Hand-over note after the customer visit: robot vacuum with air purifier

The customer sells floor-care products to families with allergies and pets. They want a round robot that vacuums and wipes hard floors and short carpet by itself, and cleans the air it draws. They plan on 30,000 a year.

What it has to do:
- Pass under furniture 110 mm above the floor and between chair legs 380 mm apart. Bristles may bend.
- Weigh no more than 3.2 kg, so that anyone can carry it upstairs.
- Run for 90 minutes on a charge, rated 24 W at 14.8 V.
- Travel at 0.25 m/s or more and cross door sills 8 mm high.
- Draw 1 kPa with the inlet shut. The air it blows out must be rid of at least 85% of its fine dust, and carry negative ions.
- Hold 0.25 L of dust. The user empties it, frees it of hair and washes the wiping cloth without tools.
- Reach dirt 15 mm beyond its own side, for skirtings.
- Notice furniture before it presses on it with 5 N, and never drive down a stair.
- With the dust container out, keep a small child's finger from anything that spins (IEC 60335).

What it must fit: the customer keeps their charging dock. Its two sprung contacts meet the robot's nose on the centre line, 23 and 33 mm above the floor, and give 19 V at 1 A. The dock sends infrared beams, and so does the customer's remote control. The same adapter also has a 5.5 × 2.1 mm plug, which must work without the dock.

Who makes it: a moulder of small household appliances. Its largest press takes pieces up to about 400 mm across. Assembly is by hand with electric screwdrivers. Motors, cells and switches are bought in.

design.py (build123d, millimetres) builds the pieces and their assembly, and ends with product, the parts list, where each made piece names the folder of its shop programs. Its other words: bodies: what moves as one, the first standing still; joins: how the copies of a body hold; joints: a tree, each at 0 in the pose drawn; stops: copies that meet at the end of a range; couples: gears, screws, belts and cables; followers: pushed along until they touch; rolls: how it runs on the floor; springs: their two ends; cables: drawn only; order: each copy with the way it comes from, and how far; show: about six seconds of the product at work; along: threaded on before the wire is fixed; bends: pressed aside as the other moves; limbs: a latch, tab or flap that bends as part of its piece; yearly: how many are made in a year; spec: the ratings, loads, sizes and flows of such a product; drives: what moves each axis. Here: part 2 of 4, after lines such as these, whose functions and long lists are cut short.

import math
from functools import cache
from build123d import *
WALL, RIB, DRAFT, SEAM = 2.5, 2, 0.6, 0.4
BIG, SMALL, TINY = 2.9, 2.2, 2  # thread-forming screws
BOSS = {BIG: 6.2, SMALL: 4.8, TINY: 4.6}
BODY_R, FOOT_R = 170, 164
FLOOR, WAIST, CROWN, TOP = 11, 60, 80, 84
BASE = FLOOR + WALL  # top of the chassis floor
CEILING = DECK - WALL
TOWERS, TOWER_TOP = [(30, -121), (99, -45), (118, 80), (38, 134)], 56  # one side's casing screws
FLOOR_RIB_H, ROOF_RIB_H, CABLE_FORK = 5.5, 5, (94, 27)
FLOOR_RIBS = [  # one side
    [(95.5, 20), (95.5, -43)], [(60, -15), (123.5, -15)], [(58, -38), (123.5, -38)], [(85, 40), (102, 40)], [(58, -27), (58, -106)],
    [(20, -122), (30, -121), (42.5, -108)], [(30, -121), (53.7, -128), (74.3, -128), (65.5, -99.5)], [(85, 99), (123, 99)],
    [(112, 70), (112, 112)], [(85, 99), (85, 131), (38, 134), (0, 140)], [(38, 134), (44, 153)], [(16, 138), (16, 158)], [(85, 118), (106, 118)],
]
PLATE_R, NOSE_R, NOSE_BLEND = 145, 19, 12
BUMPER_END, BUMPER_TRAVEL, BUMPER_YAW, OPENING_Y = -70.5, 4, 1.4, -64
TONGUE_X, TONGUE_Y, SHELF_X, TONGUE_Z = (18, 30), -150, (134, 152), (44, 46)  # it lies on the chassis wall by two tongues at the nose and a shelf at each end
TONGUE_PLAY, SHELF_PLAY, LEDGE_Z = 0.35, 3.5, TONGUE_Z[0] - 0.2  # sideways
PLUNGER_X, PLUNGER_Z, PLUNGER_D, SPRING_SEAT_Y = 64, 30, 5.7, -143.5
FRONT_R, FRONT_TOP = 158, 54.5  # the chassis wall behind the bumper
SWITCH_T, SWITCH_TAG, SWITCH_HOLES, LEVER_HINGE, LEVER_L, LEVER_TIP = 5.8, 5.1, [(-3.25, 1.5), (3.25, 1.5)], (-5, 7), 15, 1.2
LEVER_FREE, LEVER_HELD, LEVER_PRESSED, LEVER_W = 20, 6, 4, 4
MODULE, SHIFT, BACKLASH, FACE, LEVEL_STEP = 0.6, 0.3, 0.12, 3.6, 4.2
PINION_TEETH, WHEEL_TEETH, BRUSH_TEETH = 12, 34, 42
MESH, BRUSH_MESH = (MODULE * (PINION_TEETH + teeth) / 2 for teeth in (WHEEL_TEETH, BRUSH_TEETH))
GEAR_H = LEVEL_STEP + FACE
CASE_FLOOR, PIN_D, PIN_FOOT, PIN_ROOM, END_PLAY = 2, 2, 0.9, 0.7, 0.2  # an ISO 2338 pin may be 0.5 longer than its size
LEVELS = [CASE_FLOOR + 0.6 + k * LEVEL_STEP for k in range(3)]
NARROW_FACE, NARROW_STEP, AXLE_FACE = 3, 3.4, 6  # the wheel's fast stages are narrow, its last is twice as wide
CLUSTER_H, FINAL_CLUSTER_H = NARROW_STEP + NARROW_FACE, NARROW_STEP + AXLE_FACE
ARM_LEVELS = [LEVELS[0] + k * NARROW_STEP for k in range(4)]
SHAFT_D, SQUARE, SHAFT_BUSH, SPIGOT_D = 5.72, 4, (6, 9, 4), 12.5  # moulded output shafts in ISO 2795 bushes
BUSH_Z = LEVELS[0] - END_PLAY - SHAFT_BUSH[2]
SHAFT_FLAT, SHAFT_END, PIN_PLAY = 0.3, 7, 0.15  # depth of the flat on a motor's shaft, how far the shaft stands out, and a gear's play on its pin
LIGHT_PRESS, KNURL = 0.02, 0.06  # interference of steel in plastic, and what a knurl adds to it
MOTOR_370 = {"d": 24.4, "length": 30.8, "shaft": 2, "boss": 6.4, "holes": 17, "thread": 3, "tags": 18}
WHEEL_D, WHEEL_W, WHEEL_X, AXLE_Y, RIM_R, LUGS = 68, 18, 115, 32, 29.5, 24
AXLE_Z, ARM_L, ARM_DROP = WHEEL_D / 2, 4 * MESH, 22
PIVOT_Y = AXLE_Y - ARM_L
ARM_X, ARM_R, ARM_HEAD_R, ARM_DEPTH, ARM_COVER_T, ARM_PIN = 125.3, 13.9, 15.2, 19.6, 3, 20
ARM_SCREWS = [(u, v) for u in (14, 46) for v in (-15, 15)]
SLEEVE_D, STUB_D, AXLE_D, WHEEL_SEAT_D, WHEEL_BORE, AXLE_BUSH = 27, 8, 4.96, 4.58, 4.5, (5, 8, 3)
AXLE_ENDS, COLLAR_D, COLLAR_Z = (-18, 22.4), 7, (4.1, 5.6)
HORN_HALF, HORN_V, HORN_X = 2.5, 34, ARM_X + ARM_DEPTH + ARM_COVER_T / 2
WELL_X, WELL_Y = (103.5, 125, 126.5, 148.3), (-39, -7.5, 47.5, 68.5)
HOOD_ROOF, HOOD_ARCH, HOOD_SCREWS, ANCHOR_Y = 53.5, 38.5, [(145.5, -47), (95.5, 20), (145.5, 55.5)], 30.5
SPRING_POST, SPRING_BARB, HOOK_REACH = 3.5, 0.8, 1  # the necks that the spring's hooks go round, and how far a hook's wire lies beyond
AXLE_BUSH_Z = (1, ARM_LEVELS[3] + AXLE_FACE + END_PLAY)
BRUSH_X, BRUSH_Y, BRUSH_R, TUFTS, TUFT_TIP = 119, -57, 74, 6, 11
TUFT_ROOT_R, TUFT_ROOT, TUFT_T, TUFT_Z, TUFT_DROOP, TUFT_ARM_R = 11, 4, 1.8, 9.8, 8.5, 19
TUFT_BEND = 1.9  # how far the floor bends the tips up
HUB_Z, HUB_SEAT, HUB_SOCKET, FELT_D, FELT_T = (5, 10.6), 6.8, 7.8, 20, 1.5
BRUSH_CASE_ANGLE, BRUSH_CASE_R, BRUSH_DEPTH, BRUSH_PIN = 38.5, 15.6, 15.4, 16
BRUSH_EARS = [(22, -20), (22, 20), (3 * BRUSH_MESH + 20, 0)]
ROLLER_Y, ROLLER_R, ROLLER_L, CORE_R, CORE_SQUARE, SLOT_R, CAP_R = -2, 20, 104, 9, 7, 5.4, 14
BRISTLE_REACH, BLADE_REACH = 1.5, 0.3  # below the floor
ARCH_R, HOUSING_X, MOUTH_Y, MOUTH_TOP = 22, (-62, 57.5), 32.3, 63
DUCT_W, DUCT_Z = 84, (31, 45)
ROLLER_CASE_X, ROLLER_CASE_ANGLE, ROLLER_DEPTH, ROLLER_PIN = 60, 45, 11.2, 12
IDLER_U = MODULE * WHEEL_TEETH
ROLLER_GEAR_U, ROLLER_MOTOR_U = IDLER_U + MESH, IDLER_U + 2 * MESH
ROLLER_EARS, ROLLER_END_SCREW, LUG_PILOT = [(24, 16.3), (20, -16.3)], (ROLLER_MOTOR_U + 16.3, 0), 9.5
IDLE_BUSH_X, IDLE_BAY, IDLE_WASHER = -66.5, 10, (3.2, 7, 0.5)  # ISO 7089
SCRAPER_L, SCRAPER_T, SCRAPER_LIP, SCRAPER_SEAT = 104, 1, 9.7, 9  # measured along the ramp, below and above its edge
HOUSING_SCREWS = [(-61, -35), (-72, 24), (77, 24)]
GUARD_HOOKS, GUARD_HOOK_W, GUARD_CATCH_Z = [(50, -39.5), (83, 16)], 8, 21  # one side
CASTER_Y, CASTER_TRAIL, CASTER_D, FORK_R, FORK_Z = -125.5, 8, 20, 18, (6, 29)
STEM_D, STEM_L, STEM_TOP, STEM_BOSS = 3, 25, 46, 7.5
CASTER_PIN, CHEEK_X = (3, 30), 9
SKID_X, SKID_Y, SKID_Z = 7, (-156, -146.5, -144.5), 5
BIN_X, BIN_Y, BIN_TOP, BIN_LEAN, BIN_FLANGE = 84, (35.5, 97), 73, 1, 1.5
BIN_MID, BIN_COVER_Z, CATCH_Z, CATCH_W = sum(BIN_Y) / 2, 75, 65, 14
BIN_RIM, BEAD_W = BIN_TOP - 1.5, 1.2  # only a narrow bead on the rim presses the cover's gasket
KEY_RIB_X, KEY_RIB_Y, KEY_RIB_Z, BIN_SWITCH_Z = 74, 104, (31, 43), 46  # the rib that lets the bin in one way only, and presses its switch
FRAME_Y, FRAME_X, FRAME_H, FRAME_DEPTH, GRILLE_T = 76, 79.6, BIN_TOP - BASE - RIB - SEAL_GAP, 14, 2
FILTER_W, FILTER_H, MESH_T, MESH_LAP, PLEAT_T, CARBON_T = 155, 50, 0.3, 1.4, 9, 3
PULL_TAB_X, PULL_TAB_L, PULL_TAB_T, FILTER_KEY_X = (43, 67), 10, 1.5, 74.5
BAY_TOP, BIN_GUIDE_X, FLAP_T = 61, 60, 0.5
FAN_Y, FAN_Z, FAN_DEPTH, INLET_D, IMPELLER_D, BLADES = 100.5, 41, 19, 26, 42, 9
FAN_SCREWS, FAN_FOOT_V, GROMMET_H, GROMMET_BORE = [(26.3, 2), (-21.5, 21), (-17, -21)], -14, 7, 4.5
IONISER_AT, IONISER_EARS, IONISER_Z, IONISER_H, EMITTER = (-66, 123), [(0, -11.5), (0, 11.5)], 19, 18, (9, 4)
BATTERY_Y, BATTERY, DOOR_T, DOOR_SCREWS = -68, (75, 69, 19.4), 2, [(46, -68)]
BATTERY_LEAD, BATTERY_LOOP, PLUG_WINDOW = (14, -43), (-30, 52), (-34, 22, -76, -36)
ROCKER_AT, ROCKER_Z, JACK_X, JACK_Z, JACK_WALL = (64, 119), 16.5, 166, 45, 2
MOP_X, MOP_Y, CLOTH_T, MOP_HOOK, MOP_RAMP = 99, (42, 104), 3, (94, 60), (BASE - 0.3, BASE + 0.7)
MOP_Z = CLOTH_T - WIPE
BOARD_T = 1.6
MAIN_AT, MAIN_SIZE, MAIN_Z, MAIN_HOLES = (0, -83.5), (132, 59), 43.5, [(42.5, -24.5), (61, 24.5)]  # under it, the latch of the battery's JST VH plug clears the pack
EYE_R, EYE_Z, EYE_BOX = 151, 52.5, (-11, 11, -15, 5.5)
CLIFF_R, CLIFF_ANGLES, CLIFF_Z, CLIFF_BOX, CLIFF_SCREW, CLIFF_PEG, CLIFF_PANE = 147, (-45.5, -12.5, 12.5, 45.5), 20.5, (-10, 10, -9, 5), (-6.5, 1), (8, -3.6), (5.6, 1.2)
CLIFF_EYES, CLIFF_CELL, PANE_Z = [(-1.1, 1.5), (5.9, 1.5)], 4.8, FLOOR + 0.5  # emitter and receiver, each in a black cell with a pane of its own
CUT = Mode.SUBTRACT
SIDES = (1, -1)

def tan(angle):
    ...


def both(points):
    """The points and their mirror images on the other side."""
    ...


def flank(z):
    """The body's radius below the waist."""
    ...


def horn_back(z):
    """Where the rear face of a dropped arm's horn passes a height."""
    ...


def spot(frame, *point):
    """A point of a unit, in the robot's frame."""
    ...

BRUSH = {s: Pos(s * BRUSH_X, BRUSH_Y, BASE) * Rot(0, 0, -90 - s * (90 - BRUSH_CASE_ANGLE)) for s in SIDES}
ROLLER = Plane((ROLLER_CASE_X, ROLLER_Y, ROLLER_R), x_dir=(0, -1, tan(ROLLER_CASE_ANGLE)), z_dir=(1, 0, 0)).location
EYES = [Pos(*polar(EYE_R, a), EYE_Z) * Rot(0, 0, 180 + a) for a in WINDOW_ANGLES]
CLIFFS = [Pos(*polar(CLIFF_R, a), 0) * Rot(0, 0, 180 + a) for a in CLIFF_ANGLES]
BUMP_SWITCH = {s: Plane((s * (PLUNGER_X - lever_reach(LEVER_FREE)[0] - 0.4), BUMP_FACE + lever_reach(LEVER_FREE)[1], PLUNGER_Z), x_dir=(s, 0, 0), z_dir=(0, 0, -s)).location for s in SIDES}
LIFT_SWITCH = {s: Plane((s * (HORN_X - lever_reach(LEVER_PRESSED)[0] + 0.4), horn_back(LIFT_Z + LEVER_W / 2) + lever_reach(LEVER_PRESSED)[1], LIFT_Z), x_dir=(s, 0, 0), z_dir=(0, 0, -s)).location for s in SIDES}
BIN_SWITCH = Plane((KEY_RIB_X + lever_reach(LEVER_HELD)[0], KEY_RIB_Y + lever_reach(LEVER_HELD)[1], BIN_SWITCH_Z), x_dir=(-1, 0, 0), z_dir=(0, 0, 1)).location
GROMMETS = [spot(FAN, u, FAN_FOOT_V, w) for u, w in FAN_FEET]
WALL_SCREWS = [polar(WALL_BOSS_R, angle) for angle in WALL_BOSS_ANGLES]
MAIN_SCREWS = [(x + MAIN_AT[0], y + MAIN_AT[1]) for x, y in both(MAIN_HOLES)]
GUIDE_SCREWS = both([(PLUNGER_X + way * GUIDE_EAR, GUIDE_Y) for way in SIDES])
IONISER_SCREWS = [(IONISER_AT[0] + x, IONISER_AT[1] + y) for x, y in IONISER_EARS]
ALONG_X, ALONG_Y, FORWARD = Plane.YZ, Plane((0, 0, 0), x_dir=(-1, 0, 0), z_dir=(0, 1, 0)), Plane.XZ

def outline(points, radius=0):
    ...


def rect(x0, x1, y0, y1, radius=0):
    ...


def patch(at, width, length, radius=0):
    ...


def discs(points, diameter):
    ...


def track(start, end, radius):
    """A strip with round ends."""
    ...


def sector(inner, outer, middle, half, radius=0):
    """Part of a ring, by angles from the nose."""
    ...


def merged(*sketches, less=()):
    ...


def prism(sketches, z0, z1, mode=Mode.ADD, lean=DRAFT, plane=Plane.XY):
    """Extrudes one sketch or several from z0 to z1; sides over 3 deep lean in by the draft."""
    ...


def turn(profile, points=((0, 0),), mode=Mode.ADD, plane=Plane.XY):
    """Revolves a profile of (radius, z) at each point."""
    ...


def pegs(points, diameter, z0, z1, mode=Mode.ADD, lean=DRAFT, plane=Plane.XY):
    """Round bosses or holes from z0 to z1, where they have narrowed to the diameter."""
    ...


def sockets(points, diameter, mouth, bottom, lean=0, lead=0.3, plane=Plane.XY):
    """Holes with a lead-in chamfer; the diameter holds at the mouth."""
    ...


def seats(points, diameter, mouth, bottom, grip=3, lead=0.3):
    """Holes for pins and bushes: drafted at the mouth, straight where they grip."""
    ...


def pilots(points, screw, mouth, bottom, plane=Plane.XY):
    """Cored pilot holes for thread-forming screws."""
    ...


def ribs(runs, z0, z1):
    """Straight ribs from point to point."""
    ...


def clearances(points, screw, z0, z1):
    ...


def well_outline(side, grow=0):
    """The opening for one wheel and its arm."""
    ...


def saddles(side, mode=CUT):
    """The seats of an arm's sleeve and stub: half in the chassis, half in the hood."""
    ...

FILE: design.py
def roller_outline(grow=0):
    """The opening for the roller, with bays for its bush and its gears."""
    x0, x1, y0, y1, g = HOUSING_X[0] - 2.8, ROLLER_CASE_X + 0.5, ROLLER_Y - ARCH_R - 3, MOUTH_Y - RIB, grow
    return merged(rect(x0 - g, x1 + g, y0 - g, y1 + g), rect(IDLE_BUSH_X - IDLE_BAY - g, 0, ROLLER_Y - 8 - g, ROLLER_Y + 8 + g), rect(0, x1 + 14.5 + g, y0 + 3 - g, ROLLER_Y + 15 + g))


def door_outline(grow=0):
    ears = track(*both(DOOR_SCREWS), 4.5 + grow)
    return merged(patch((0, BATTERY_Y), BATTERY[0] + 5 + 2 * grow, BATTERY[1] + 4 + 2 * grow, 2 + grow), ears)


def make_chassis():
    front_disc = lambda inset: discs([(0, 0)], 2 * (FRONT_R - inset))
    behind = rect(-BODY_R, BODY_R, OPENING_Y - 0.5, BODY_R)
    bay_x, bay_y, battery_top = BATTERY[0] + 1.4, BATTERY[1] + 1.2, FLOOR + DOOR_T + BATTERY[2] + 0.2
    eyes = [spot(eye, 0, 0, 0)[:2] for eye in EYES]
    cliff_screws, cliff_pegs = ([spot(cliff, *at, 0)[:2] for cliff in CLIFFS] for at in (CLIFF_SCREW, CLIFF_PEG))
    brush_screws = [spot(BRUSH[s], u, v, 0)[:2] for s in SIDES for u, v in BRUSH_EARS]
    switch_screws = [spot(BUMP_SWITCH[s], u, v, 0)[:2] for s in SIDES for u, v in SWITCH_HOLES]
    bin_screws = [spot(BIN_SWITCH, u, v, 0)[:2] for u, v in SWITCH_HOLES]
    posts = [  # places, screw and top of each kind of boss
        (both(HOOD_SCREWS), BIG, AXLE_Z + 0.8),
        (brush_screws, BIG, BASE + BRUSH_DEPTH - RIB),
        (HOUSING_SCREWS, BIG, ROLLER_R),
        ([g[:2] for g in GROMMETS], BIG, GROMMETS[0][2] - GROMMET_H / 2),
        (GUIDE_SCREWS, BIG, PLUNGER_Z - WALL / 2),
        (MAIN_SCREWS, BIG, MAIN_Z),
        (switch_screws, TINY, PLUNGER_Z - SWITCH_T / 2),
        (bin_screws, TINY, BIN_SWITCH_Z - SWITCH_T / 2),
        (eyes, SMALL, EYE_Z),
        (cliff_screws, SMALL, CLIFF_Z),
        (IONISER_SCREWS, SMALL, IONISER_Z),
    ]
    with BuildPart() as skids:
        # They lift the nose over a sill, ahead of the caster
        prism([patch(at, RIB, 2 * FORK_R) for at in both([(SKID_X, SKID_Y[1])])], FLOOR, SKID_Z)
        prism(outline([(SKID_Y[0], FLOOR), (SKID_Y[1], SKID_Z), (SKID_Y[2] - 0.5, SKID_Z), (SKID_Y[2], FLOOR)]), -BODY_R, BODY_R, Mode.INTERSECT, 0, ALONG_X)
    with BuildPart() as chassis:
        prism(merged(merged(discs([(0, 0)], 2 * FOOT_R), less=[rect(-BODY_R, BODY_R, -BODY_R, OPENING_Y - 0.5)]), merged(front_disc(0), less=[behind])), FLOOR, BASE)
        add(skids.part)
        # The wall behind the bumper, notched for sensors, plungers, tongues and shelves, and tabs that centre the side wall
        prism(merged(front_disc(0), less=[front_disc(WALL), behind]), BASE, FRONT_TOP)
        prism([eye * Pos(0, 0, -EYE_Z) * rect(EYE_BOX[0] - 0.2, EYE_BOX[1] + 0.2, 0, 12) for eye in EYES], FRONT_TOP, EYE_Z, CUT)
        prism([patch((s * PLUNGER_X, -PLATE_R), 13, 24) for s in SIDES], FRONT_TOP, PLUNGER_Z - 7, CUT)
        tongues = [rect(s * (TONGUE_X[0] - TONGUE_PLAY), s * (TONGUE_X[1] + TONGUE_PLAY), -BODY_R, TONGUE_Y) for s in SIDES]
        shelves = [rect(s * (SHELF_X[0] - SHELF_PLAY), s * BODY_R, -BODY_R, OPENING_Y) for s in SIDES]
        prism(tongues + shelves, LEDGE_Z, FRONT_TOP, CUT, -DRAFT)
        tab_r = flank(BASE) - WALL - 0.15
        prism([sector(tab_r - RIB, tab_r, s * a, 3) for s in SIDES for a in (74, 92, 124, 146, 168)], BASE, BASE + 5)
        # Walls of wheel wells, roller opening and bin bay
        prism([well_outline(s, WALL) for s in SIDES], BASE, AXLE_Z)
        prism(roller_outline(RIB), BASE, ROLLER_R)
        inner, outer, rear = BIN_X - 0.2, BIN_X + 2.4, BIN_Y[1] + 0.3
        for side, mouth_end in zip(SIDES, (ROLLER_CASE_X + 0.4, 2.8 - HOUSING_X[0])):
            corners = [(mouth_end, MOUTH_Y - 2.6), (outer, MOUTH_Y - 2.6), (outer, rear + 2.6), (27, rear + 2.6), (27, rear), (inner, rear), (inner, MOUTH_Y), (mouth_end, MOUTH_Y)]
            prism(outline([(side * x, y) for x, y in corners]), BASE, BAY_TOP)
        # Two ribs hold the bin forward against the mouth's gasket
        prism([rect(x - 1.6, x + 1.6, BIN_Y[1] - bin_face(BASE) + 0.2, rear + 2.5) for x in (-BIN_GUIDE_X, BIN_GUIDE_X)], BASE, BAY_TOP - 3, lean=BIN_LEAN)
        prism(patch((KEY_RIB_X, rear), 4.6, 10), BAY_TOP, KEY_RIB_Z[0] - 1, CUT)
        # The guard's hooks catch on four short walls
        for side in SIDES:
            prism([rect(side * (x + 0.2), side * (x + 2.2), y - GUARD_HOOK_W / 2 - 1.5, y + GUARD_HOOK_W / 2 + 1.5) for x, y in GUARD_HOOKS], BASE, GUARD_CATCH_Z)
        # Domes over caster, battery and main switch, and the casing towers
        pegs([(0, CASTER_Y)], 2 * (FORK_R + 3.2), BASE, FORK_Z[1] + WALL)
        pegs([(0, CASTER_Y)], STEM_BOSS, FORK_Z[1] + WALL, STEM_TOP - 0.3)
        prism(door_outline(WALL), BASE, BASE + DOOR_T)
        prism(patch((0, BATTERY_Y), bay_x + 2 * RIB, bay_y + 2 * RIB, 3), BASE, battery_top + RIB)
        prism([patch((0, CASTER_Y + way * (FORK_R + 3.6)), width, 4) for way, width in ((1, 18), (-1, 4))], BASE, FORK_Z[1] + RIB)
        prism(patch(ROCKER_AT, 29, 23, 3), BASE, ROCKER_Z + RIB)
        pegs(both(TOWERS), 10, BASE, TOWER_TOP + 1.5)
        # Screw bosses
        for places, screw, top in posts:
            pegs(places, BOSS[screw], BASE, top)
        pegs(both(DOOR_SCREWS), BOSS[BIG], BASE, ROLLER_R - 0.3)
        ribs([bin_screws], BASE, BIN_SWITCH_Z - SWITCH_T / 2 - 0.5)
        prism([cliff * merged(*(patch(eye, CLIFF_CELL + 3, CLIFF_CELL + 3, 1.5) for eye in CLIFF_EYES)) for cliff in CLIFFS], BASE, CLIFF_Z)
        pegs(cliff_pegs, 3.2, BASE, CLIFF_Z)
        pegs(cliff_pegs, 1.8, CLIFF_Z, CLIFF_Z + BOARD_T + 0.6)
        # Each sensor's boss is tied to the front wall, and ribs stiffen the floor
        prism([eye * Pos(0, 0, -EYE_Z) * rect(-2.2, 2.2, 0, FRONT_R - WALL / 2 - EYE_R) for eye in EYES], BASE, EYE_Z - 0.5)
        ribs([*FLOOR_RIBS, *([(-x, y) for x, y in run] for run in FLOOR_RIBS)], BASE, BASE + FLOOR_RIB_H)
        # A fork on each side carries the leads from the rear
        prism([patch(at, 14.5, 2.4) for at in both([CABLE_FORK])], BASE, BAY_TOP + 6)
        prism([patch(at, 10.4, 6) for at in both([CABLE_FORK])], BAY_TOP + 6, BAY_TOP + 0.5, CUT)
        # Openings and hollows
        prism([well_outline(s) for s in SIDES], AXLE_Z, FLOOR, CUT)
        for side in SIDES:
            saddles(side)
        prism(roller_outline(-0.1), FLOOR, ROLLER_R, CUT, -DRAFT)
        pegs([(0, CASTER_Y)], 2 * (FORK_R + 1), FLOOR, FORK_Z[1], CUT)
        sockets([(0, CASTER_Y)], STEM_D + 0.2, FORK_Z[1], STEM_TOP)
        prism(door_outline(0.2), FLOOR, FLOOR + DOOR_T, CUT)
        prism(patch((0, BATTERY_Y), bay_x, bay_y, 1), FLOOR + DOOR_T, battery_top, CUT)
        prism(rect(*PLUG_WINDOW, 2), battery_top, battery_top + RIB, CUT)  # a finger reaches the battery's plug
        prism(patch(ROCKER_AT, 25, 19, 1), FLOOR, ROCKER_Z, CUT)
        prism(patch(ROCKER_AT, 19.2, 12.9), ROCKER_Z, ROCKER_Z + RIB, CUT)
        pegs(both(TOWERS), 6.4, FLOOR, TOWER_TOP - WALL, CUT)
        sockets(both(TOWERS), BOSS[BIG] + 0.3, TOWER_TOP + 1.5, TOWER_TOP)
        clearances(both(TOWERS), BIG, TOWER_TOP - WALL, TOWER_TOP)
        sockets(both([(BRUSH_X, BRUSH_Y)]), SPIGOT_D + 0.2, BASE, FLOOR)
        pegs(both([(BRUSH_X, BRUSH_Y)]), FELT_D + 0.4, FLOOR, HUB_Z[1] - 0.1 + FELT_T, CUT)
        pegs([(0, BIN_MID)], 8, BASE, BASE - 0.5, CUT)  # clears the scar of the bin's gate
        prism([patch(at, 3.4, 10.6) for at in both([MOP_HOOK])], BASE, FLOOR, CUT)
        cells = [cliff * Pos(*eye) for cliff in CLIFFS for eye in CLIFF_EYES]
        prism([cell * patch((0, 0), CLIFF_CELL, CLIFF_CELL, 0.6) for cell in cells], CLIFF_Z, FLOOR, CUT)
        prism([cell * patch((0, 0), CLIFF_PANE[0] + 0.2, CLIFF_PANE[0] + 0.2, 0.6) for cell in cells], FLOOR, PANE_Z + CLIFF_PANE[1], CUT)
        for places, screw, top in posts:
            pilots(places, screw, top, BASE - 1.1)
        clearances(WALL_SCREWS, BIG, FLOOR, BASE)
        prism([rect(s * (x - 2.6), s * (x + 0.2), y - GUARD_HOOK_W / 2 - 0.3, y + GUARD_HOOK_W / 2 + 0.3) for s in SIDES for x, y in GUARD_HOOKS], BASE, FLOOR, CUT)
        pilots(both(DOOR_SCREWS), BIG, FLOOR + DOOR_T, ROLLER_R - 0.3)
    return chassis.part


def make_battery_door():
    with BuildPart() as door:
        prism(door_outline(), FLOOR, FLOOR + DOOR_T)
        clearances(both(DOOR_SCREWS), BIG, FLOOR, FLOOR + DOOR_T)
    return door.part


def make_cliff_window():
    """A pane for one cell; the black wall between two of them stands below their faces."""
    side, thickness = CLIFF_PANE
    with BuildPart() as window:
        prism(patch((0, 0), side, side, 0.6), PANE_Z, PANE_Z + thickness)
    return window.part


def make_mop_plate():
    plan = lambda inset: rect(inset - MOP_X, MOP_X - inset, MOP_Y[0] + inset, MOP_Y[1] - inset, 10 - inset)
    with BuildPart() as plate:
        prism(plan(0), MOP_Z, FLOOR)
        webs = [patch((x, sum(MOP_Y) / 2), 1.4, 80) for x in range(-72, 73, 36)]
        prism(merged(plan(1.8), less=webs), FLOOR, MOP_Z + RIB, CUT)
        for side in SIDES:
            x, y = MOP_HOOK
            # The barb has a ramp on both sides, so the plate pulls off for washing
            hook = [(x + 0.1, MOP_Z + RIB), (x + 1.6, MOP_Z + RIB), (x + 1.5, MOP_RAMP[0]), (x + 2.2, MOP_RAMP[1]), (x + 2.2, BASE + 1.1), (x + 1.1, BASE + 3.2), (x + 0.3, BASE + 3.2)]
            prism(outline([(side * u, z) for u, z in hook]), -y - 5, -y + 5, lean=0, plane=FORWARD)
        add(mop_windows(MOP_RAMP[0]), mode=CUT)
    return plate.part


def mop_windows(top):
    """The steel that forms the hooks' barbs comes up through the plate."""
    with BuildPart() as tool:
        prism([rect(s * (MOP_HOOK[0] + 1.5), s * (MOP_HOOK[0] + 2.8), MOP_HOOK[1] - 5.5, MOP_HOOK[1] + 5.5) for s in SIDES], MOP_Z, top, lean=0)
    return tool.part


def make_mop_cloth():
    with BuildPart() as cloth:
        prism(rect(-MOP_X, MOP_X, *MOP_Y, 10), 0, CLOTH_T)
    return cloth.part


# ---- Gears

@cache
def teeth(count, shift, twist=0):
    """An involute spur gear of 20 degrees. With no twist a tooth lies on +X; twist counts in pitches."""
    pressure, pitch_r = math.radians(20), MODULE * count / 2
    base_r, tip_r, root_r = pitch_r * math.cos(pressure), pitch_r + MODULE * (1 + shift), pitch_r - MODULE * (1.25 - shift)
    involute = lambda angle: math.tan(angle) - angle
    thickness = MODULE * (math.pi / 2 + 2 * shift * math.tan(pressure)) - BACKLASH / 2
    half = lambda r: thickness / (2 * pitch_r) + involute(pressure) - involute(math.acos(min(1, base_r / r)))
    at = lambda r, angle: (r * math.cos(angle), r * math.sin(angle))
    with BuildSketch() as sketch:
        with BuildLine():
            for k in range(count):
                middle, following = (2 * math.pi * (k + twist + n) / count for n in (0, 1))
                for way in SIDES:
                    ThreePointArc(*(at(r, middle + way * half(r)) for r in (root_r, (root_r + tip_r) / 2 + 0.1, tip_r)))
                Line(at(tip_r, middle - half(tip_r)), at(tip_r, middle + half(tip_r)))
                Line(at(root_r, middle + half(root_r)), at(root_r, following - half(root_r)))
        make_face()
    return sketch.sketch


def gear_wheel(count, z, shift=-SHIFT, twist=0.5, face=FACE):
    """A toothed wheel, cored out on its upper face."""
    prism(teeth(count, shift, twist), z, z + face, lean=0)
    rim = MODULE * count / 2 - 2.7
    turn([(5, z + face), (5.3, z + 2), (rim - 0.3, z + 2), (rim, z + face)], mode=CUT)


def make_pinion():
    """The flat on the motor's shaft drives it; a peg opposite the shaft's end keeps it on."""
    d, top = MOTOR_370["shaft"] - LIGHT_PRESS, FACE + 0.4
    with BuildPart() as pinion:
        prism(teeth(PINION_TEETH, SHIFT), 0, top, lean=0)
        prism(merged(discs([(0, 0)], d), less=[rect(d / 2 - SHAFT_FLAT, d, -d, d)]), 0, top, CUT, 0)
        sockets([(0, 0)], d - 0.04, 0, 0.35)
    return pinion.part


def pinion_keeper(u, plate, shaft_end):
    pegs([(u, 0)], 3.4, plate, shaft_end + math.copysign(0.4, plate - shaft_end))


def make_cluster_gear(count=WHEEL_TEETH, face=NARROW_FACE, height=CLUSTER_H):
    with BuildPart() as gear:
        gear_wheel(count, 0, face=face)
        prism(teeth(PINION_TEETH, SHIFT), face, height, lean=0)
        sockets([(0, 0)], PIN_D + PIN_PLAY, 0, height)
    return gear.part


def make_final_cluster_gear():
    return make_cluster_gear(height=FINAL_CLUSTER_H)


def make_brush_cluster_gear():
    return make_cluster_gear(BRUSH_TEETH, FACE, GEAR_H)


def make_idler():
    with BuildPart() as gear:
        gear_wheel(WHEEL_TEETH, 0)
        sockets([(0, 0)], PIN_D + PIN_PLAY, 0, FACE)
    return gear.part


def make_axle_gear():
    with BuildPart() as gear:
        gear_wheel(WHEEL_TEETH, 0, face=AXLE_FACE)
        sockets([(0, 0)], AXLE_D - 0.08, 0, AXLE_FACE)
    return gear.part


def output_shaft(top, shoulder, end):
    """A journal for the bush, ending in a driving square."""
    pegs([(0, 0)], SHAFT_D, top, shoulder)
    prism(patch((0, 0), SQUARE, SQUARE, 0.3), shoulder, end)


BRUSH_STUB_TOP = LEVELS[0] + FACE + 3


def make_brush_gear():
    with BuildPart() as gear:
        gear_wheel(BRUSH_TEETH, LEVELS[0])
        output_shaft(LEVELS[0], HUB_Z[1] - BASE, HUB_SOCKET - BASE)
        pegs([(0, 0)], 3.4, LEVELS[0] + FACE, BRUSH_STUB_TOP)
        pilots([(0, 0)], SMALL, HUB_SOCKET - BASE, LEVELS[0] + 1.6)
    return gear.part


ROLLER_SQUARE = (-WALL - 0.5, -WALL - 6)


def make_roller_gear():
    with BuildPart() as gear:
        gear_wheel(WHEEL_TEETH, LEVELS[1], SHIFT, 0)
        pegs([(0, 0)], 8, LEVELS[1], LEVELS[0])
        output_shaft(LEVELS[0], *ROLLER_SQUARE)
        sockets([(0, 0)], 4.2, LEVELS[1] + FACE, LEVELS[0] + 2, DRAFT)
        pegs([(0, 0)], 1.7, ROLLER_SQUARE[1], LEVELS[0], CUT)
    return gear.part


def pin_seats(stations, tops, plate, hole_end):
    """A boss from the plate to each gear, with the hole for its pin, which case and cover shut in."""
    for u, top in zip(stations, tops):
        pegs([(u, 0)], 5, plate, top)
        seats([(u, 0)], PIN_D + 0.04, top, hole_end, 2.5, 0.2)


def motor_holes(motor, u, z0, z1):
    pegs([(u, 0)], motor["boss"] + 0.2, z0, z1, CUT)
    clearances([(u, way * motor["holes"] / 2) for way in SIDES], motor["thread"], z0, z1)


def bush_seat():
    """The spigot under a gear case, which holds the output shaft's bush."""
    pegs([(0, 0)], SPIGOT_D, 0, -WALL)
    pegs([(0, 0)], SPIGOT_D, CASE_FLOOR, LEVELS[0] - END_PLAY)
    seats([(0, 0)], SHAFT_BUSH[1] - 0.08, LEVELS[0] - END_PLAY, BUSH_Z, 2.8)
    pegs([(0, 0)], SHAFT_BUSH[0] + 0.6, BUSH_Z, -WALL, CUT)


def lip(plan, z, way=-1):
    """A cover's lip, which laps the inside of its case. plan gives the case's room, made smaller by an inset."""
    prism(merged(plan(0.15), less=[plan(1.15)]), z, z + way)


# ---- Wheel drive

ARM_STATIONS = [k * MESH for k in (1, 2, 3)]


def arm_plan(inset=0):
    return merged(track((0, 0), (ARM_L, 0), ARM_R - inset), discs([(0, 0)], 2 * (ARM_HEAD_R - inset)))


def make_arm_case():
    """The wheel's gear case, which is also its suspension arm. X runs from the pivot to the axle."""
    with BuildPart() as case:
        prism(arm_plan(), ARM_DEPTH, 0)
        pegs(ARM_SCREWS, BOSS[SMALL], ARM_DEPTH, 0)
        prism(arm_plan(1.8), ARM_DEPTH, CASE_FLOOR, CUT)
        pegs([(0, 0)], SLEEVE_D - 0.12, 0, -6)
        pegs([(0, 0)], MOTOR_370["d"] + 0.2, -6, 0, CUT)
        motor_holes(MOTOR_370, 0, 0, CASE_FLOOR)
        pin_seats(ARM_STATIONS, [z - END_PLAY for z in ARM_LEVELS], CASE_FLOOR, PIN_FOOT)
        pegs([(ARM_L, 0)], AXLE_BUSH[1] + 4, CASE_FLOOR, AXLE_BUSH_Z[0] + AXLE_BUSH[2])
        sockets([(ARM_L, 0)], AXLE_BUSH[1] - 0.08, AXLE_BUSH_Z[0] + AXLE_BUSH[2], AXLE_BUSH_Z[0])
        pegs([(ARM_L, 0)], AXLE_BUSH[0] + 0.6, AXLE_BUSH_Z[0], 0, CUT)
        pilots(ARM_SCREWS, SMALL, ARM_DEPTH, CASE_FLOOR)
    return case.part


def make_arm_cover(side=1):
    """Closes the gear case, and carries the outer pivot and the horn for the spring."""
    top, notch, neck = ARM_DEPTH + ARM_COVER_T, HORN_V - 1, HORN_HALF - SPRING_POST
    horn = [(HORN_HALF, 0), (HORN_HALF, HORN_V + 3), (neck, HORN_V + 3), (neck - SPRING_BARB, notch + 2), (neck, notch + 2), (neck, notch), (-HORN_HALF, notch), (-10, 10)]
    with BuildPart() as cover:
        prism(merged(arm_plan(), discs(ARM_SCREWS, BOSS[SMALL] + 1.8), outline(horn)), ARM_DEPTH, top)
        lip(lambda inset: arm_plan(1.8 + inset), ARM_DEPTH)
        pegs([(0, 0)], STUB_D, top, top + 3)
        pegs([(0, 0)], STUB_D - 4, top + 3, top, CUT)
        pin_seats(ARM_STATIONS, [z + height + END_PLAY for z, height in zip(ARM_LEVELS, (CLUSTER_H, CLUSTER_H, FINAL_CLUSTER_H))], ARM_DEPTH, PIN_FOOT + ARM_PIN + PIN_ROOM)
        pinion_keeper(0, ARM_DEPTH, SHAFT_END)
        pegs([(ARM_L, 0)], AXLE_BUSH[1] + 4, ARM_DEPTH, AXLE_BUSH_Z[1])
        sockets([(ARM_L, 0)], AXLE_BUSH[1] - 0.08, AXLE_BUSH_Z[1], AXLE_BUSH_Z[1] + AXLE_BUSH[2])
        pegs([(ARM_L, 0)], AXLE_BUSH[0] + 0.6, top, AXLE_BUSH_Z[1] + AXLE_BUSH[2], CUT)
        clearances(ARM_SCREWS, SMALL, ARM_DEPTH, top)
        pegs(ARM_SCREWS, BOSS[SMALL] - 0.3, top, top - 1.8, CUT)
        if side < 0:
            mirror(about=Plane.XZ, mode=Mode.REPLACE)
    return cover.part


def axle_profile():
    low, high, r, seat = *AXLE_ENDS, AXLE_D / 2, WHEEL_SEAT_D / 2
    return [(0, low), (seat - 0.4, low), (seat, low + 0.4), (seat, -0.8), (r, -0.3), (r, COLLAR_Z[0]), (COLLAR_D / 2, COLLAR_Z[0]), (COLLAR_D / 2, COLLAR_Z[1]), (r, COLLAR_Z[1]), (r, high - 0.4), (r - 0.4, high), (0, high)]


def make_axle():
    """Knurled under the wheel and under the gear; the knurls are drawn plain."""
    with BuildPart() as axle:
        turn(axle_profile())
    return axle.part


@cache
def make_wheel():
    half, boss_end = WHEEL_W / 2, ARM_X - WHEEL_X - 0.3
    with BuildPart() as wheel:
        with BuildSketch() as rim:
            Circle(RIM_R)
            with PolarLocations(RIM_R, 12, 15):
                Rectangle(2, 2.5)  # keys for the tyre
        with BuildSketch() as hollow:
            Circle(RIM_R - RIB)
            Circle(4.8, mode=CUT)
            with PolarLocations(RIM_R / 2, 6):
                Rectangle(RIM_R, 1.5, mode=CUT)
        for way in SIDES:
            prism(rim.sketch, 0, way * half)
            prism(hollow.sketch, way * half, way * 1.1, CUT)
        pegs([(0, 0)], 9, half, boss_end)
        sockets([(0, 0)], WHEEL_BORE, boss_end, -half)
    return wheel.part


def make_tyre():
    """Two staggered rows of lugs."""
    with BuildPart() as tyre:
        for way, start in ((1, 0), (-1, 180 / LUGS)):
            lugs = [sector(RIM_R, WHEEL_D / 2, start + 360 * k / LUGS, 4.6) for k in range(LUGS)]
            prism(merged(discs([(0, 0)], WHEEL_D - 3.4), *lugs), 0, way * WHEEL_W / 2)
        add(make_wheel(), mode=CUT)
        pegs([(0, 0)], 2 * RIM_R - RIB, -WHEEL_W, WHEEL_W, CUT)
    return tyre.part


def anchor_window(side):
    """The steel that forms the spring anchor's barb comes up through the hood."""
    with BuildPart() as tool:
        prism(patch((side * (HORN_X - 0.15), ANCHOR_Y + SPRING_POST + 1.35), 3.6, 3), HOOD_ROOF - 1, AXLE_Z + HORN_V + 1)
    return tool.part


def make_hood(side=1):
    """Covers a wheel, closes the arm's bearings, and stops the arm both ways."""
    roof, spring_z = HOOD_ROOF + RIB, AXLE_Z + HORN_V
    switch_screws = [spot(LIFT_SWITCH[1], u, v, 0)[:2] for u, v in SWITCH_HOLES]

    def shell(grow, mode):
        with BuildPart() as arch:
            prism(rect(WELL_X[0] - grow, WELL_X[2] + grow, WELL_Y[1] - grow, WELL_Y[3] + grow), AXLE_Z, CEILING)
            pegs([((WELL_Y[1] + WELL_Y[3]) / 2, AXLE_Z - 2.5)], 2 * (HOOD_ARCH + grow), 0, BODY_R, Mode.INTERSECT, 0, ALONG_X)
            prism(rect(WELL_X[1] - grow, WELL_X[3] + grow, WELL_Y[0] - grow, WELL_Y[2] + grow), AXLE_Z, HOOD_ROOF + grow)
        add(arch.part, mode=mode)

    with BuildPart() as anchor:
        prism(patch((HORN_X, ANCHOR_Y), 3, 80), roof, CEILING)
        tip = SPRING_POST + SPRING_BARB
        gusset = [(-30, roof), (tip, roof), (tip, spring_z + 1.8), (3, spring_z + 3), (0.1, spring_z + 3), (0, spring_z - 4)]
        prism(outline([(ANCHOR_Y + y, z) for y, z in gusset]), 0, BODY_R, Mode.INTERSECT, 0, ALONG_X)
    with BuildPart() as hood:
        shell(RIB, Mode.ADD)
        prism([track(at, (at[0] + dx, at[1] + dy), 4.6) for at, (dx, dy) in zip(HOOD_SCREWS, ((0, 6), (6, 0), (0, -6)))], AXLE_Z, AXLE_Z + 3)
        shell(0, CUT)
        saddles(1)
        pegs(HOOD_SCREWS, BOSS[BIG] + 0.3, AXLE_Z, AXLE_Z + 0.8, CUT)
        clearances(HOOD_SCREWS, BIG, AXLE_Z, AXLE_Z + 3)
        # The arm rises until it meets this rib, and drops until its horn meets the end of the slot
        prism(rect(WELL_X[2] + 4, WELL_X[3], AXLE_Y - 1, AXLE_Y + 1), HOOD_ROOF, AXLE_Z + ARM_R)
        prism(rect(HORN_X - 2.2, HORN_X + 1.75, PIVOT_Y - 7.8, horn_back(roof)), HOOD_ROOF, roof, CUT)
        # Spring anchor and the bosses of the lift switch
        add(anchor.part)
        add(anchor_window(1), mode=CUT)
        pegs(switch_screws, BOSS[TINY], HOOD_ROOF, HOOD_ROOF - 3)
        pilots(switch_screws, TINY, roof, HOOD_ROOF - 3)
        if side < 0:
            mirror(about=Plane.YZ, mode=Mode.REPLACE)
    return hood.part


# ---- Side brushes

BRUSH_STATIONS, BRUSH_MOTOR_U = [BRUSH_MESH, 2 * BRUSH_MESH], 3 * BRUSH_MESH


def brush_plan(inset=0):
    return track((0, 0), (BRUSH_MOTOR_U, 0), BRUSH_CASE_R - inset)


def brush_ears():
    return merged(*(track(at, (min(at[0], BRUSH_MOTOR_U), 0), 4.2) for at in BRUSH_EARS))


def make_brush_case():
    """X runs from the brush to its motor."""
    with BuildPart() as case:
        prism(brush_plan(), BRUSH_DEPTH, 0)
        prism(brush_ears(), BRUSH_DEPTH - RIB, BRUSH_DEPTH)
        prism(brush_plan(1.8), BRUSH_DEPTH, CASE_FLOOR, CUT)
        bush_seat()
        pin_seats(BRUSH_STATIONS, [z - END_PLAY for z in LEVELS], CASE_FLOOR, PIN_FOOT)
        pinion_keeper(BRUSH_MOTOR_U, CASE_FLOOR, BRUSH_DEPTH + WALL - SHAFT_END)
        clearances(BRUSH_EARS, BIG, BRUSH_DEPTH - RIB, BRUSH_DEPTH)
    return case.part

def make_brush_cover():
    """Carries the motor."""
    top = BRUSH_DEPTH + WALL
    with BuildPart() as cover:
        prism(merged(brush_plan(), brush_ears()), BRUSH_DEPTH, top)
        prism(merged(brush_plan(1.95), less=[brush_plan(2.95), discs([(BRUSH_STATIONS[1], 0)], 2 * BRUSH_CASE_R - 1)]), BRUSH_DEPTH, BRUSH_DEPTH - 1)
        pegs([(u, 0) for u in BRUSH_STATIONS], 5, top, top + PIN_ROOM)
        pin_seats(BRUSH_STATIONS, [z + GEAR_H + END_PLAY for z in LEVELS], BRUSH_DEPTH, PIN_FOOT + BRUSH_PIN + PIN_ROOM)
        pegs([(0, 0)], 5.7, BRUSH_DEPTH, LEVELS[0] + FACE + END_PLAY)
        sockets([(0, 0)], 3.6, LEVELS[0] + FACE + END_PLAY, BRUSH_DEPTH, DRAFT, 0.2)
        motor_holes(MOTOR_370, BRUSH_MOTOR_U, BRUSH_DEPTH, top)
        clearances(BRUSH_EARS, BIG, BRUSH_DEPTH, top)
    return cover.part


TUFT_PLACES = [Rot(0, 0, 90 + 360 * k / TUFTS) * Pos(0, 0, TUFT_Z) * Rot(0, TUFT_DROOP, 0) for k in range(TUFTS)]


def make_tuft(strands=5, bend=TUFT_BEND):
    """A bundle of nylon filaments that fans out beyond its arm, straight as moulded in and bent where it sits on the floor; drawn as five strands."""
    neck, root, tip = TUFT_ARM_R + 8, TUFT_ROOT / 2, TUFT_TIP / 2
    with BuildSketch() as plan:
        add(outline([(TUFT_ROOT_R, -root), (neck, -root), (BRUSH_R - 0.3, -tip), (BRUSH_R, 0), (BRUSH_R - 0.3, tip), (neck, root), (TUFT_ROOT_R, root)]))
        for k in range(1, strands):
            across = 2 * k / strands - 1
            add(outline([(neck + 10, across * (root + 1)), (BRUSH_R + 1, across * tip - 0.2), (BRUSH_R + 1, across * tip + 0.2)]), mode=CUT)
    with BuildPart() as tuft:
        with BuildSketch(Plane.XZ):
            with BuildLine():
                for z in (-TUFT_T / 2, TUFT_T / 2):
                    Line((0, z), (neck if bend else BRUSH_R + 1, z))
                    if bend:
                        TangentArc((neck, z), (BRUSH_R + 1, z + bend), tangent=(1, 0))
                for x, z in ((0, 0), (BRUSH_R + 1, bend)):
                    Line((x, z - TUFT_T / 2), (x, z + TUFT_T / 2))
            make_face()
        extrude(amount=TUFT_TIP, both=True)
        prism(plan.sketch, -TUFT_TIP, TUFT_TIP, Mode.INTERSECT, 0)
    return tuft.part


def make_brush_hub():
    """A shallow saucer that rides over a sill, with six short arms moulded over the tufts."""
    rim_z, end_z = (TUFT_Z - r * tan(TUFT_DROOP) for r in (TUFT_ROOT_R, TUFT_ARM_R))
    with BuildPart() as hub:
        for place in TUFT_PLACES:
            for way in SIDES:
                prism(rect(8, TUFT_ARM_R + 1, -TUFT_ROOT / 2 - 1.2, TUFT_ROOT / 2 + 1.2), 0, way * (TUFT_T / 2 + 1), plane=Plane(place))
        turn([(0, 0), (TUFT_ARM_R - 4, 0), (TUFT_ARM_R, end_z), (TUFT_ARM_R - 0.5, HUB_Z[1]), (0, HUB_Z[1])], mode=Mode.INTERSECT)
        turn([(0, HUB_Z[0]), (7.8, HUB_Z[0]), (TUFT_ROOT_R - 0.3, rim_z), (10.3, HUB_Z[1]), (0, HUB_Z[1])])
        add([place * make_tuft(1, 0) for place in TUFT_PLACES], mode=CUT)
        turn([(4.3, HUB_Z[1]), (4.5, HUB_SEAT), (7.4, HUB_SEAT), (8.3, HUB_Z[1])], mode=CUT)
        prism(patch((0, 0), SQUARE + 0.15, SQUARE + 0.15, 0.3), HUB_Z[1], HUB_SOCKET, CUT)
        pegs([(0, 0)], BOSS[SMALL], HUB_Z[0], HUB_SEAT, CUT)
        clearances([(0, 0)], SMALL, HUB_SEAT, HUB_SOCKET)
    return hub.part


def make_felt_washer():
    """Keeps hair out of the bush."""
    with BuildPart() as washer:
        prism(merged(discs([(0, 0)], FELT_D), less=[discs([(0, 0)], SPIGOT_D + 0.2)]), 0, FELT_T)
    return washer.part


# ---- Roller

def roller_plan(inset=0):
    return track((0, 0), (ROLLER_MOTOR_U, 0), ARM_R - inset)


ROLLER_STATIONS, ROLLER_COVER_TOP = [ROLLER_GEAR_U, IDLER_U], ROLLER_DEPTH + 2.8
ROLLER_CLUSTER_Z = LEVELS[1] - NARROW_STEP


def make_roller_case():
    """X runs from the roller to its motor."""
    with BuildPart() as case:
        prism(roller_plan(), ROLLER_DEPTH, 0)
        pegs([*ROLLER_EARS, ROLLER_END_SCREW], BOSS[BIG] + 0.4, ROLLER_DEPTH, 0)
        prism(roller_plan(1.6), ROLLER_DEPTH, CASE_FLOOR, CUT)
        bush_seat()
        pin_seats(ROLLER_STATIONS, [z - END_PLAY for z in (ROLLER_CLUSTER_Z, LEVELS[1])], CASE_FLOOR, PIN_FOOT)
        motor_holes(MOTOR_370, ROLLER_MOTOR_U, 0, CASE_FLOOR)
        clearances(ROLLER_EARS, BIG, ROLLER_DEPTH, 0)
        pilots([ROLLER_END_SCREW], BIG, ROLLER_DEPTH, CASE_FLOOR)
    return case.part


def make_roller_cover():
    top, screws = ROLLER_COVER_TOP, [*ROLLER_EARS, ROLLER_END_SCREW]
    with BuildPart() as cover:
        prism(merged(roller_plan(), discs(screws, BOSS[BIG] + 0.6)), ROLLER_DEPTH, top)
        lip(lambda inset: roller_plan(1.6 + inset), ROLLER_DEPTH)
        pegs([(u, 0) for u in ROLLER_STATIONS], 5, top, top + PIN_ROOM)
        pin_seats(ROLLER_STATIONS, [LEVELS[1] + face + END_PLAY for face in (NARROW_FACE, FACE)], ROLLER_DEPTH, PIN_FOOT + ROLLER_PIN + PIN_ROOM)
        pegs([(0, 0)], 7, ROLLER_DEPTH, LEVELS[1] + FACE + END_PLAY)
        pegs([(0, 0)], 3.95, LEVELS[1] + FACE + END_PLAY, LEVELS[1])
        pinion_keeper(ROLLER_MOTOR_U, ROLLER_DEPTH, SHAFT_END)
        clearances(screws, BIG, ROLLER_DEPTH, top)
    return cover.part


def roller_seats(mode=CUT):
    """The housing's half seats for the idle bush and the gear case's spigot."""
    pegs([(ROLLER_Y, ROLLER_R)], SHAFT_BUSH[1] + 0.05, IDLE_BUSH_X - IDLE_BAY - 3, HOUSING_X[0] + 1, mode, 0, ALONG_X)
    pegs([(ROLLER_Y, ROLLER_R)], SPIGOT_D + 0.15, HOUSING_X[1] - 1, ROLLER_CASE_X + 1, mode, 0, ALONG_X)


def make_roller_housing():
    """The arch over the roller, and the duct from it to the bin's mouth."""
    lugs = [spot(ROLLER, u, v, 0)[1:] for u, v in ROLLER_EARS]

    def arch(grow, mode):
        r, rear = ARCH_R + grow, MOUTH_Y - 2.4 + grow / 2
        with BuildPart() as tunnel:
            with BuildSketch(Plane.YZ):
                with BuildLine():
                    RadiusArc((ROLLER_Y - r, ROLLER_R), (ROLLER_Y, ROLLER_R + r), r)
                    Polyline((ROLLER_Y, ROLLER_R + r), (MOUTH_Y, DUCT_Z[1] + 2 + grow), (MOUTH_Y, ROLLER_R), (ROLLER_Y - r, ROLLER_R))
                make_face()
            extrude(amount=BIN_X, both=True)
            prism(rect(HOUSING_X[0] - grow, HOUSING_X[1] + grow, -BIN_X, rear), ROLLER_R, MOUTH_TOP, Mode.INTERSECT)
        add(tunnel.part, mode=mode)

    with BuildPart() as housing:
        arch(WALL, Mode.ADD)
        ears = [track(at, (max(min(at[0], 55), -60), max(at[1], -25)), 4.2) for at in HOUSING_SCREWS]
        prism(merged(merged(roller_outline(RIB), less=[rect(ROLLER_CASE_X, BODY_R, -BODY_R, BODY_R), rect(-BODY_R, HOUSING_X[0] - WALL, MOUTH_Y - 3, BODY_R)]), *ears), ROLLER_R, ROLLER_R + WALL)
        prism(rect(HOUSING_X[0] - WALL, ROLLER_CASE_X, MOUTH_Y - 2.6, MOUTH_Y), ROLLER_R, MOUTH_TOP)
        prism(rect(IDLE_BUSH_X - 1, HOUSING_X[0], ROLLER_Y - 6.5, ROLLER_Y + 6.5), ROLLER_R, ROLLER_R + 7)
        for y, z in lugs:
            prism(rect(ROLLER_CASE_X - 11, ROLLER_CASE_X + 0.3, y - 3.1, y + 3.1), max(ROLLER_R, z - 6), z + 3)
        prism(rect(ROLLER_CASE_X, BODY_R, -BODY_R, ROLLER_Y + 15), ROLLER_R, MOUTH_TOP, CUT, 0)
        arch(0, CUT)
        roller_seats()
        add(duct_window(), mode=CUT)
        pilots(lugs, BIG, ROLLER_CASE_X, ROLLER_CASE_X - LUG_PILOT, ALONG_X)
        clearances(HOUSING_SCREWS, BIG, ROLLER_R, ROLLER_R + WALL)
    return housing.part


def duct_outline(grow=0):
    return rect(-DUCT_W / 2 - grow, DUCT_W / 2 + grow, DUCT_Z[0] - grow, DUCT_Z[1] + grow, 3 + grow)


def duct_window():
    with BuildPart() as tool:
        prism(duct_outline(), MOUTH_Y - 2.8, MOUTH_Y + 40, lean=0, plane=ALONG_Y)
    return tool.part


GUARD_Z = FLOOR - WALL
RAMP = [(ROLLER_Y + 19, GUARD_Z), (MOUTH_Y - 2.75, DUCT_Z[0])]
RAMP_X, RAMP_T = (HOUSING_X[0] + 0.3, HOUSING_X[1] - 0.3), 3.2
RAMP_ANGLE = math.degrees(math.atan2(RAMP[1][1] - RAMP[0][1], RAMP[1][0] - RAMP[0][0]))
RAMP_DROP = RAMP_T * tan(RAMP_ANGLE)
SCRAPER = Pos(0, *RAMP[0]) * Rot(RAMP_ANGLE, 0, 0) * Pos(0, 0, -SCRAPER_T)  # y runs up the ramp


def under_ramp():
    """The room under the guard's ramp, open to the floor."""
    (y0, z0), (y1, z1) = RAMP
    with BuildPart() as room:
        prism(outline([(y0 + RAMP_T, z0), (y1, z1 - RAMP_DROP), (y1 + 1, z1 - RAMP_DROP), (y1 + 1, 0), (y0 + RAMP_T, 0)]), -BIN_X, BIN_X, lean=0, plane=ALONG_X)
        prism(rect(*RAMP_X, 0, BODY_R), GUARD_Z, z1, Mode.INTERSECT)
    return room.part


def guard_windows(top):
    """The steel that forms the hooks' barbs comes up through the guard."""
    with BuildPart() as tool:
        prism([rect(s * (x - 0.25), s * (x + 1.9), y - GUARD_HOOK_W / 2 - 0.6, y + GUARD_HOOK_W / 2 + 0.6) for s in SIDES for x, y in GUARD_HOOKS], GUARD_Z, top)
    return tool.part


def make_roller_guard():
    """The lower half of the roller's housing: the suction mouth, the ramp and the scraper's seat. It clips on, and a finger behind its front lip pulls it off."""
    (y0, z0), (y1, z1), (x0, x1), front, catch = *RAMP, HOUSING_X, ROLLER_Y - ARCH_R, GUARD_CATCH_Z
    with BuildPart() as mouth:
        prism(rect(*RAMP_X, front, BODY_R), ROLLER_R, GUARD_Z)
        prism(outline([(y0, z0), (y1, z1), (BODY_R, z1), (BODY_R, z0)]), -BIN_X, BIN_X, CUT, 0, ALONG_X)
        prism(rect(-BIN_X, BIN_X, front - 1, front + 2), GUARD_Z, FLOOR, CUT)
    with BuildPart() as tongue:
        prism(rect(*RAMP_X, y0, y1 - 0.1), ROLLER_R, z1)
        prism(outline([(y0, z0), (y1, z1), (y1, z1 - RAMP_DROP), (y0 + RAMP_T, z0)]), -BIN_X, BIN_X, Mode.INTERSECT, 0, ALONG_X)
    with BuildPart() as guard:
        ears = [rect(s * (SCRAPER_L / 2 - 7), s * (x + 4), y - 6.5, max(y + 6.5, front - 2), 2) for s in SIDES for x, y in GUARD_HOOKS]
        prism(merged(rect(x0 - 5, ROLLER_CASE_X - 0.3, front - 5, y1), rect(IDLE_BUSH_X - IDLE_BAY - 2, 0, ROLLER_Y - 10, ROLLER_Y + 12), *ears), GUARD_Z, FLOOR)
        prism(rect(x0 - 2.3, ROLLER_CASE_X - 0.3, front - 2.4, y1), FLOOR, ROLLER_R)
        prism(rect(IDLE_BUSH_X - 5.8, x0, ROLLER_Y - 6.5, ROLLER_Y + 6.5), FLOOR, ROLLER_R)
        add(tongue.part)
        add([mouth.part, under_ramp()], mode=CUT)
        # The scraper lies flush in the ramp's face
        seat = [(-3, 0), (SCRAPER_SEAT + 0.1, 0), (SCRAPER_SEAT + 3.4, 2 * SCRAPER_T), (-3, 2 * SCRAPER_T)]
        prism(outline([spot(SCRAPER, 0, *corner)[1:] for corner in seat]), -SCRAPER_L / 2 - 0.1, SCRAPER_L / 2 + 0.1, CUT, 0, ALONG_X)
        # Half seats of the roller's bushes, and room for the screw that keeps the idle one on
        axis = [(ROLLER_Y, ROLLER_R)]
        pegs(axis, SHAFT_BUSH[1] + 0.05, IDLE_BUSH_X - 0.1, IDLE_BUSH_X + SHAFT_BUSH[2] + 0.05, CUT, 0, ALONG_X)
        pegs(axis, IDLE_WASHER[1] + 0.6, IDLE_BUSH_X - 4, IDLE_BUSH_X, CUT, 0, ALONG_X)
        pegs(axis, SHAFT_BUSH[0] + 0.6, IDLE_BUSH_X, x0 + 1, CUT, 0, ALONG_X)
        pegs(axis, SPIGOT_D + 0.15, x1 - 1, ROLLER_CASE_X, CUT, 0, ALONG_X)
        prism(rect(IDLE_BUSH_X - 4, x0 - 1.7, ROLLER_Y - 4.5, ROLLER_Y + 4.5), GUARD_Z, BASE, CUT)
        # Four hooks, ramped both ways
        hook = [(-1.7, FLOOR), (0, FLOOR), (0, catch - 0.35), (0.9, catch + 0.65), (0.9, catch + 1.1), (-0.3, catch + 3.4), (-1.25, catch + 3.4)]
        for x, y in GUARD_HOOKS:
            prism([outline([(s * (x + u), z) for u, z in hook]) for s in SIDES], -y - GUARD_HOOK_W / 2, -y + GUARD_HOOK_W / 2, lean=0, plane=FORWARD)
        add(guard_windows(catch - 0.35), mode=CUT)
    return guard.part


def make_scraper():
    """A rubber lip that carries the ramp on down to the floor."""
    with BuildPart() as scraper:
        prism(rect(-SCRAPER_L / 2, SCRAPER_L / 2, -SCRAPER_LIP, SCRAPER_SEAT), 0, SCRAPER_T)
    return scraper.part


def foot_outline(grow=0, reach=CORE_R + 1):
    """The T-foot of a blade or bristle strip, on +X."""
    head, neck, shoulder = 2 + grow, 0.9 + grow, SLOT_R + 1.6 + grow
    return outline([(SLOT_R - grow, -head), (shoulder, -head), (shoulder, -neck), (reach, -neck), (reach, neck), (shoulder, neck), (shoulder, head), (SLOT_R - grow, head)])


def make_roller_core():
    with BuildPart() as core:
        with BuildSketch():
            Circle(CORE_R)
            Rectangle(CORE_SQUARE, CORE_SQUARE, mode=CUT)
            with PolarLocations(0, 4):
                add(foot_outline(0.1), mode=CUT)
        extrude(amount=ROLLER_L / 2, both=True)
    return core.part


def make_roller_blade():
    with BuildPart() as blade:
        with BuildSketch():
            add(foot_outline(reach=CORE_R))
            add(outline([(CORE_R, -0.9), (ROLLER_R + BLADE_REACH, -0.5), (ROLLER_R + BLADE_REACH, 0.5), (CORE_R, 0.9)]))
        extrude(amount=ROLLER_L / 2 - 0.1, both=True)
    return blade.part


def make_bristle_strip():
    tufts = 17
    pitch = ROLLER_L / tufts
    with BuildPart() as strip:
        prism(foot_outline(reach=CORE_R + 0.5), 0.1 - ROLLER_L / 2, ROLLER_L / 2 - 0.1, lean=0)
        bundle = [(0, CORE_R), (0.85, CORE_R), (2.2, ROLLER_R + BRISTLE_REACH), (0, ROLLER_R + BRISTLE_REACH)]
        turn(bundle, [(0, pitch * (k - (tufts - 1) / 2)) for k in range(tufts)], plane=ALONG_X)
    return strip.part


def roller_cap(rim):
    """A disc with a rim that keeps hair from the bush, and a square plug for the core."""
    turn([(0, 0), (CAP_R, 0), (CAP_R - 0.1, rim), (CAP_R - 1.4, rim), (CAP_R - 1.5, 1.8), (0, 1.8)])
    prism(patch((0, 0), CORE_SQUARE + 0.08, CORE_SQUARE + 0.08, 0.4), 0, -8, lean=0.5)


DRIVE_CAP_END = HOUSING_X[1] - 0.7 - ROLLER_L / 2
IDLE_CAP_END = -IDLE_BUSH_X + 0.2 - ROLLER_L / 2


def make_drive_cap():
    with BuildPart() as cap:
        roller_cap(DRIVE_CAP_END - 0.3)
        pegs([(0, 0)], 8.4, 1.8, DRIVE_CAP_END)
        prism(patch((0, 0), SQUARE + 0.25, SQUARE + 0.25, 0.3), DRIVE_CAP_END, -1.2, CUT)
        pegs([(0, 0)], 3.4, -8, -2.8, CUT)
    return cap.part


def make_idle_cap():
    with BuildPart() as cap:
        roller_cap(3.6)
        pegs([(0, 0)], SHAFT_D, 1.8, IDLE_CAP_END)
        pegs([(0, 0)], 2.6, -8, 2, CUT)
        pilots([(0, 0)], BIG, IDLE_CAP_END, 4)
    return cap.part


# ---- Caster

def caster_gap():
    """The fork is open behind, where its roller trails."""
    with BuildPart() as gap:
        prism(rect(2 - CHEEK_X, CHEEK_X - 2, CASTER_TRAIL, FORK_R + 2), FORK_Z[0], CASTER_D)
    return gap.part


def make_caster_fork():
    low, high, hub = FORK_Z[0], FORK_Z[1] - 0.6, STEM_TOP - STEM_L - 0.5
    with BuildPart() as fork:
        pegs([(0, 0)], 2 * FORK_R - 0.5, low, high)
        pegs([(0, 0)], 2 * (FORK_R - RIB) - 0.5, low, high - WALL, CUT)
        add(caster_gap(), mode=CUT)
        prism([rect(s * CHEEK_X, s * (CHEEK_X + 1.8), -13.5, 13.5) for s in SIDES], high - WALL, low)  # cheeks that carry the pin
        pegs([(0, 0)], STEM_BOSS, high - WALL, hub)
        pegs([(0, 0)], 2 * STEM_D, high, FORK_Z[1])  # a small thrust face
        sockets([(0, 0)], STEM_D - LIGHT_PRESS, FORK_Z[1], hub)
        pegs([(CASTER_TRAIL, CASTER_D / 2)], CASTER_PIN[0] - LIGHT_PRESS, -FORK_R, FORK_R, CUT, 0, ALONG_X)
    return fork.part


def make_caster_roller():
    r, half, hub = CASTER_D / 2, 6, CHEEK_X - 0.2
    with BuildPart() as roller:
        with BuildSketch(Plane.XZ):
            with BuildLine():
                ThreePointArc((r - 1.5, -half), (r, 0), (r - 1.5, half))
                side = [(r - 3.2, half), (r - 3.3, 1.1), (3.3, 1.1), (3.1, hub), (0, hub)]
                Polyline((r - 1.5, half), *side, *[(x, -z) for x, z in side[::-1]], (r - 1.5, -half))
            make_face()
        revolve(axis=Axis.Z)
        for way in SIDES:
            pegs([(0, 0)], CASTER_PIN[0] + 0.2, way * hub, 0, CUT)
    return roller.part


# ---- Dust bin and filters

def bin_plan(grow=0):
    return rect(-BIN_X - grow, BIN_X + grow, BIN_Y[0] - grow, BIN_Y[1] + grow, 7 + grow)


def bin_face(z):
    """How far the bin's walls have leaned in, at a height."""
    return (BIN_TOP - z) * tan(BIN_LEAN)


def bin_ports():
    """The inlet, bevelled so that it slides past the mouth's gasket, and the outlet."""
    with BuildPart() as inlet:
        loft([ALONG_Y.offset(BIN_Y[0] + RIB - depth) * duct_outline(depth) for depth in (0, RIB)], ruled=True)
        prism(duct_outline(RIB), BIN_Y[0] - 40, BIN_Y[0], lean=0, plane=ALONG_Y)
        prism(duct_outline(), BIN_Y[0] + RIB, BIN_Y[0] + 4, lean=0, plane=ALONG_Y)
    with BuildPart() as outlet:
        pegs([(0, FAN_Z)], INLET_D + 2, BIN_Y[1] + 40, BIN_Y[1] - 4, lean=0, plane=ALONG_Y)
    return inlet.part, outlet.part


def make_bin():
    inner, seat = BIN_X - RIB, FRAME_Y + FRAME_DEPTH + 0.2 + bin_face(BASE)
    with BuildPart() as key:
        prism(rect(KEY_RIB_X - 1.3, KEY_RIB_X + 1.3, BIN_Y[1] - 3, KEY_RIB_Y + (BIN_RIM - BIN_SWITCH_Z - LEVER_W / 2) * tan(DRAFT)), BIN_RIM, KEY_RIB_Z[0])
        ramp = [(BIN_Y[1] + 1.5, KEY_RIB_Z[0]), (KEY_RIB_Y, KEY_RIB_Z[1]), (KEY_RIB_Y + 1, KEY_RIB_Z[1]), (KEY_RIB_Y + 1, KEY_RIB_Z[0])]
        prism(outline(ramp), 0, BIN_X, CUT, 0, ALONG_X)
    with BuildPart() as tub:
        prism(bin_plan(-bin_face(BIN_RIM)), BIN_RIM, BASE, lean=BIN_LEAN)
        fillet(tub.faces().sort_by(Axis.Z)[0].edges(), 3)  # leads it in past the gaskets
        prism(bin_plan(BIN_FLANGE), BIN_RIM - RIB, BIN_RIM)
        prism(bin_plan(BEAD_W - RIB), BIN_RIM, BIN_TOP)
        prism(patch((0, BIN_MID), 2 * (BIN_X + BIN_FLANGE), CATCH_W + 2), BIN_RIM, CATCH_Z)
        add(key.part)
        # The room narrows behind the filter frame; a rib on each side holds the frame's front, and bars the keys of one that is turned round
        room = merged(rect(-inner, inner, BIN_Y[0] + RIB, BIN_MID, 5), rect(-inner, inner, BIN_MID - 6, seat), rect(4.5 - inner, inner - 4.5, BIN_MID, BIN_Y[1] - RIB))
        prism(room, BIN_TOP, BASE + RIB, CUT, BIN_LEAN)
        prism([rect(s * (FILTER_KEY_X - 2), s * (inner + 0.2), FRAME_Y - MESH_T - 2.4, FRAME_Y - MESH_T - 0.1) for s in SIDES], BASE + RIB, BIN_TOP - 9)
        add(bin_ports(), mode=CUT)
    return tub.part


CATCH_X = BIN_X + BIN_FLANGE + 0.2


def catch_windows():
    """The steel that forms the cover's barbs comes down through it."""
    with BuildPart() as tool:
        prism([rect(s * (CATCH_X - 1.6), s * (CATCH_X + 0.12), BIN_MID - CATCH_W / 2 - 0.5, BIN_MID + CATCH_W / 2 + 0.5) for s in SIDES], BIN_COVER_Z + RIB, CATCH_Z - 0.2)
    return tool.part
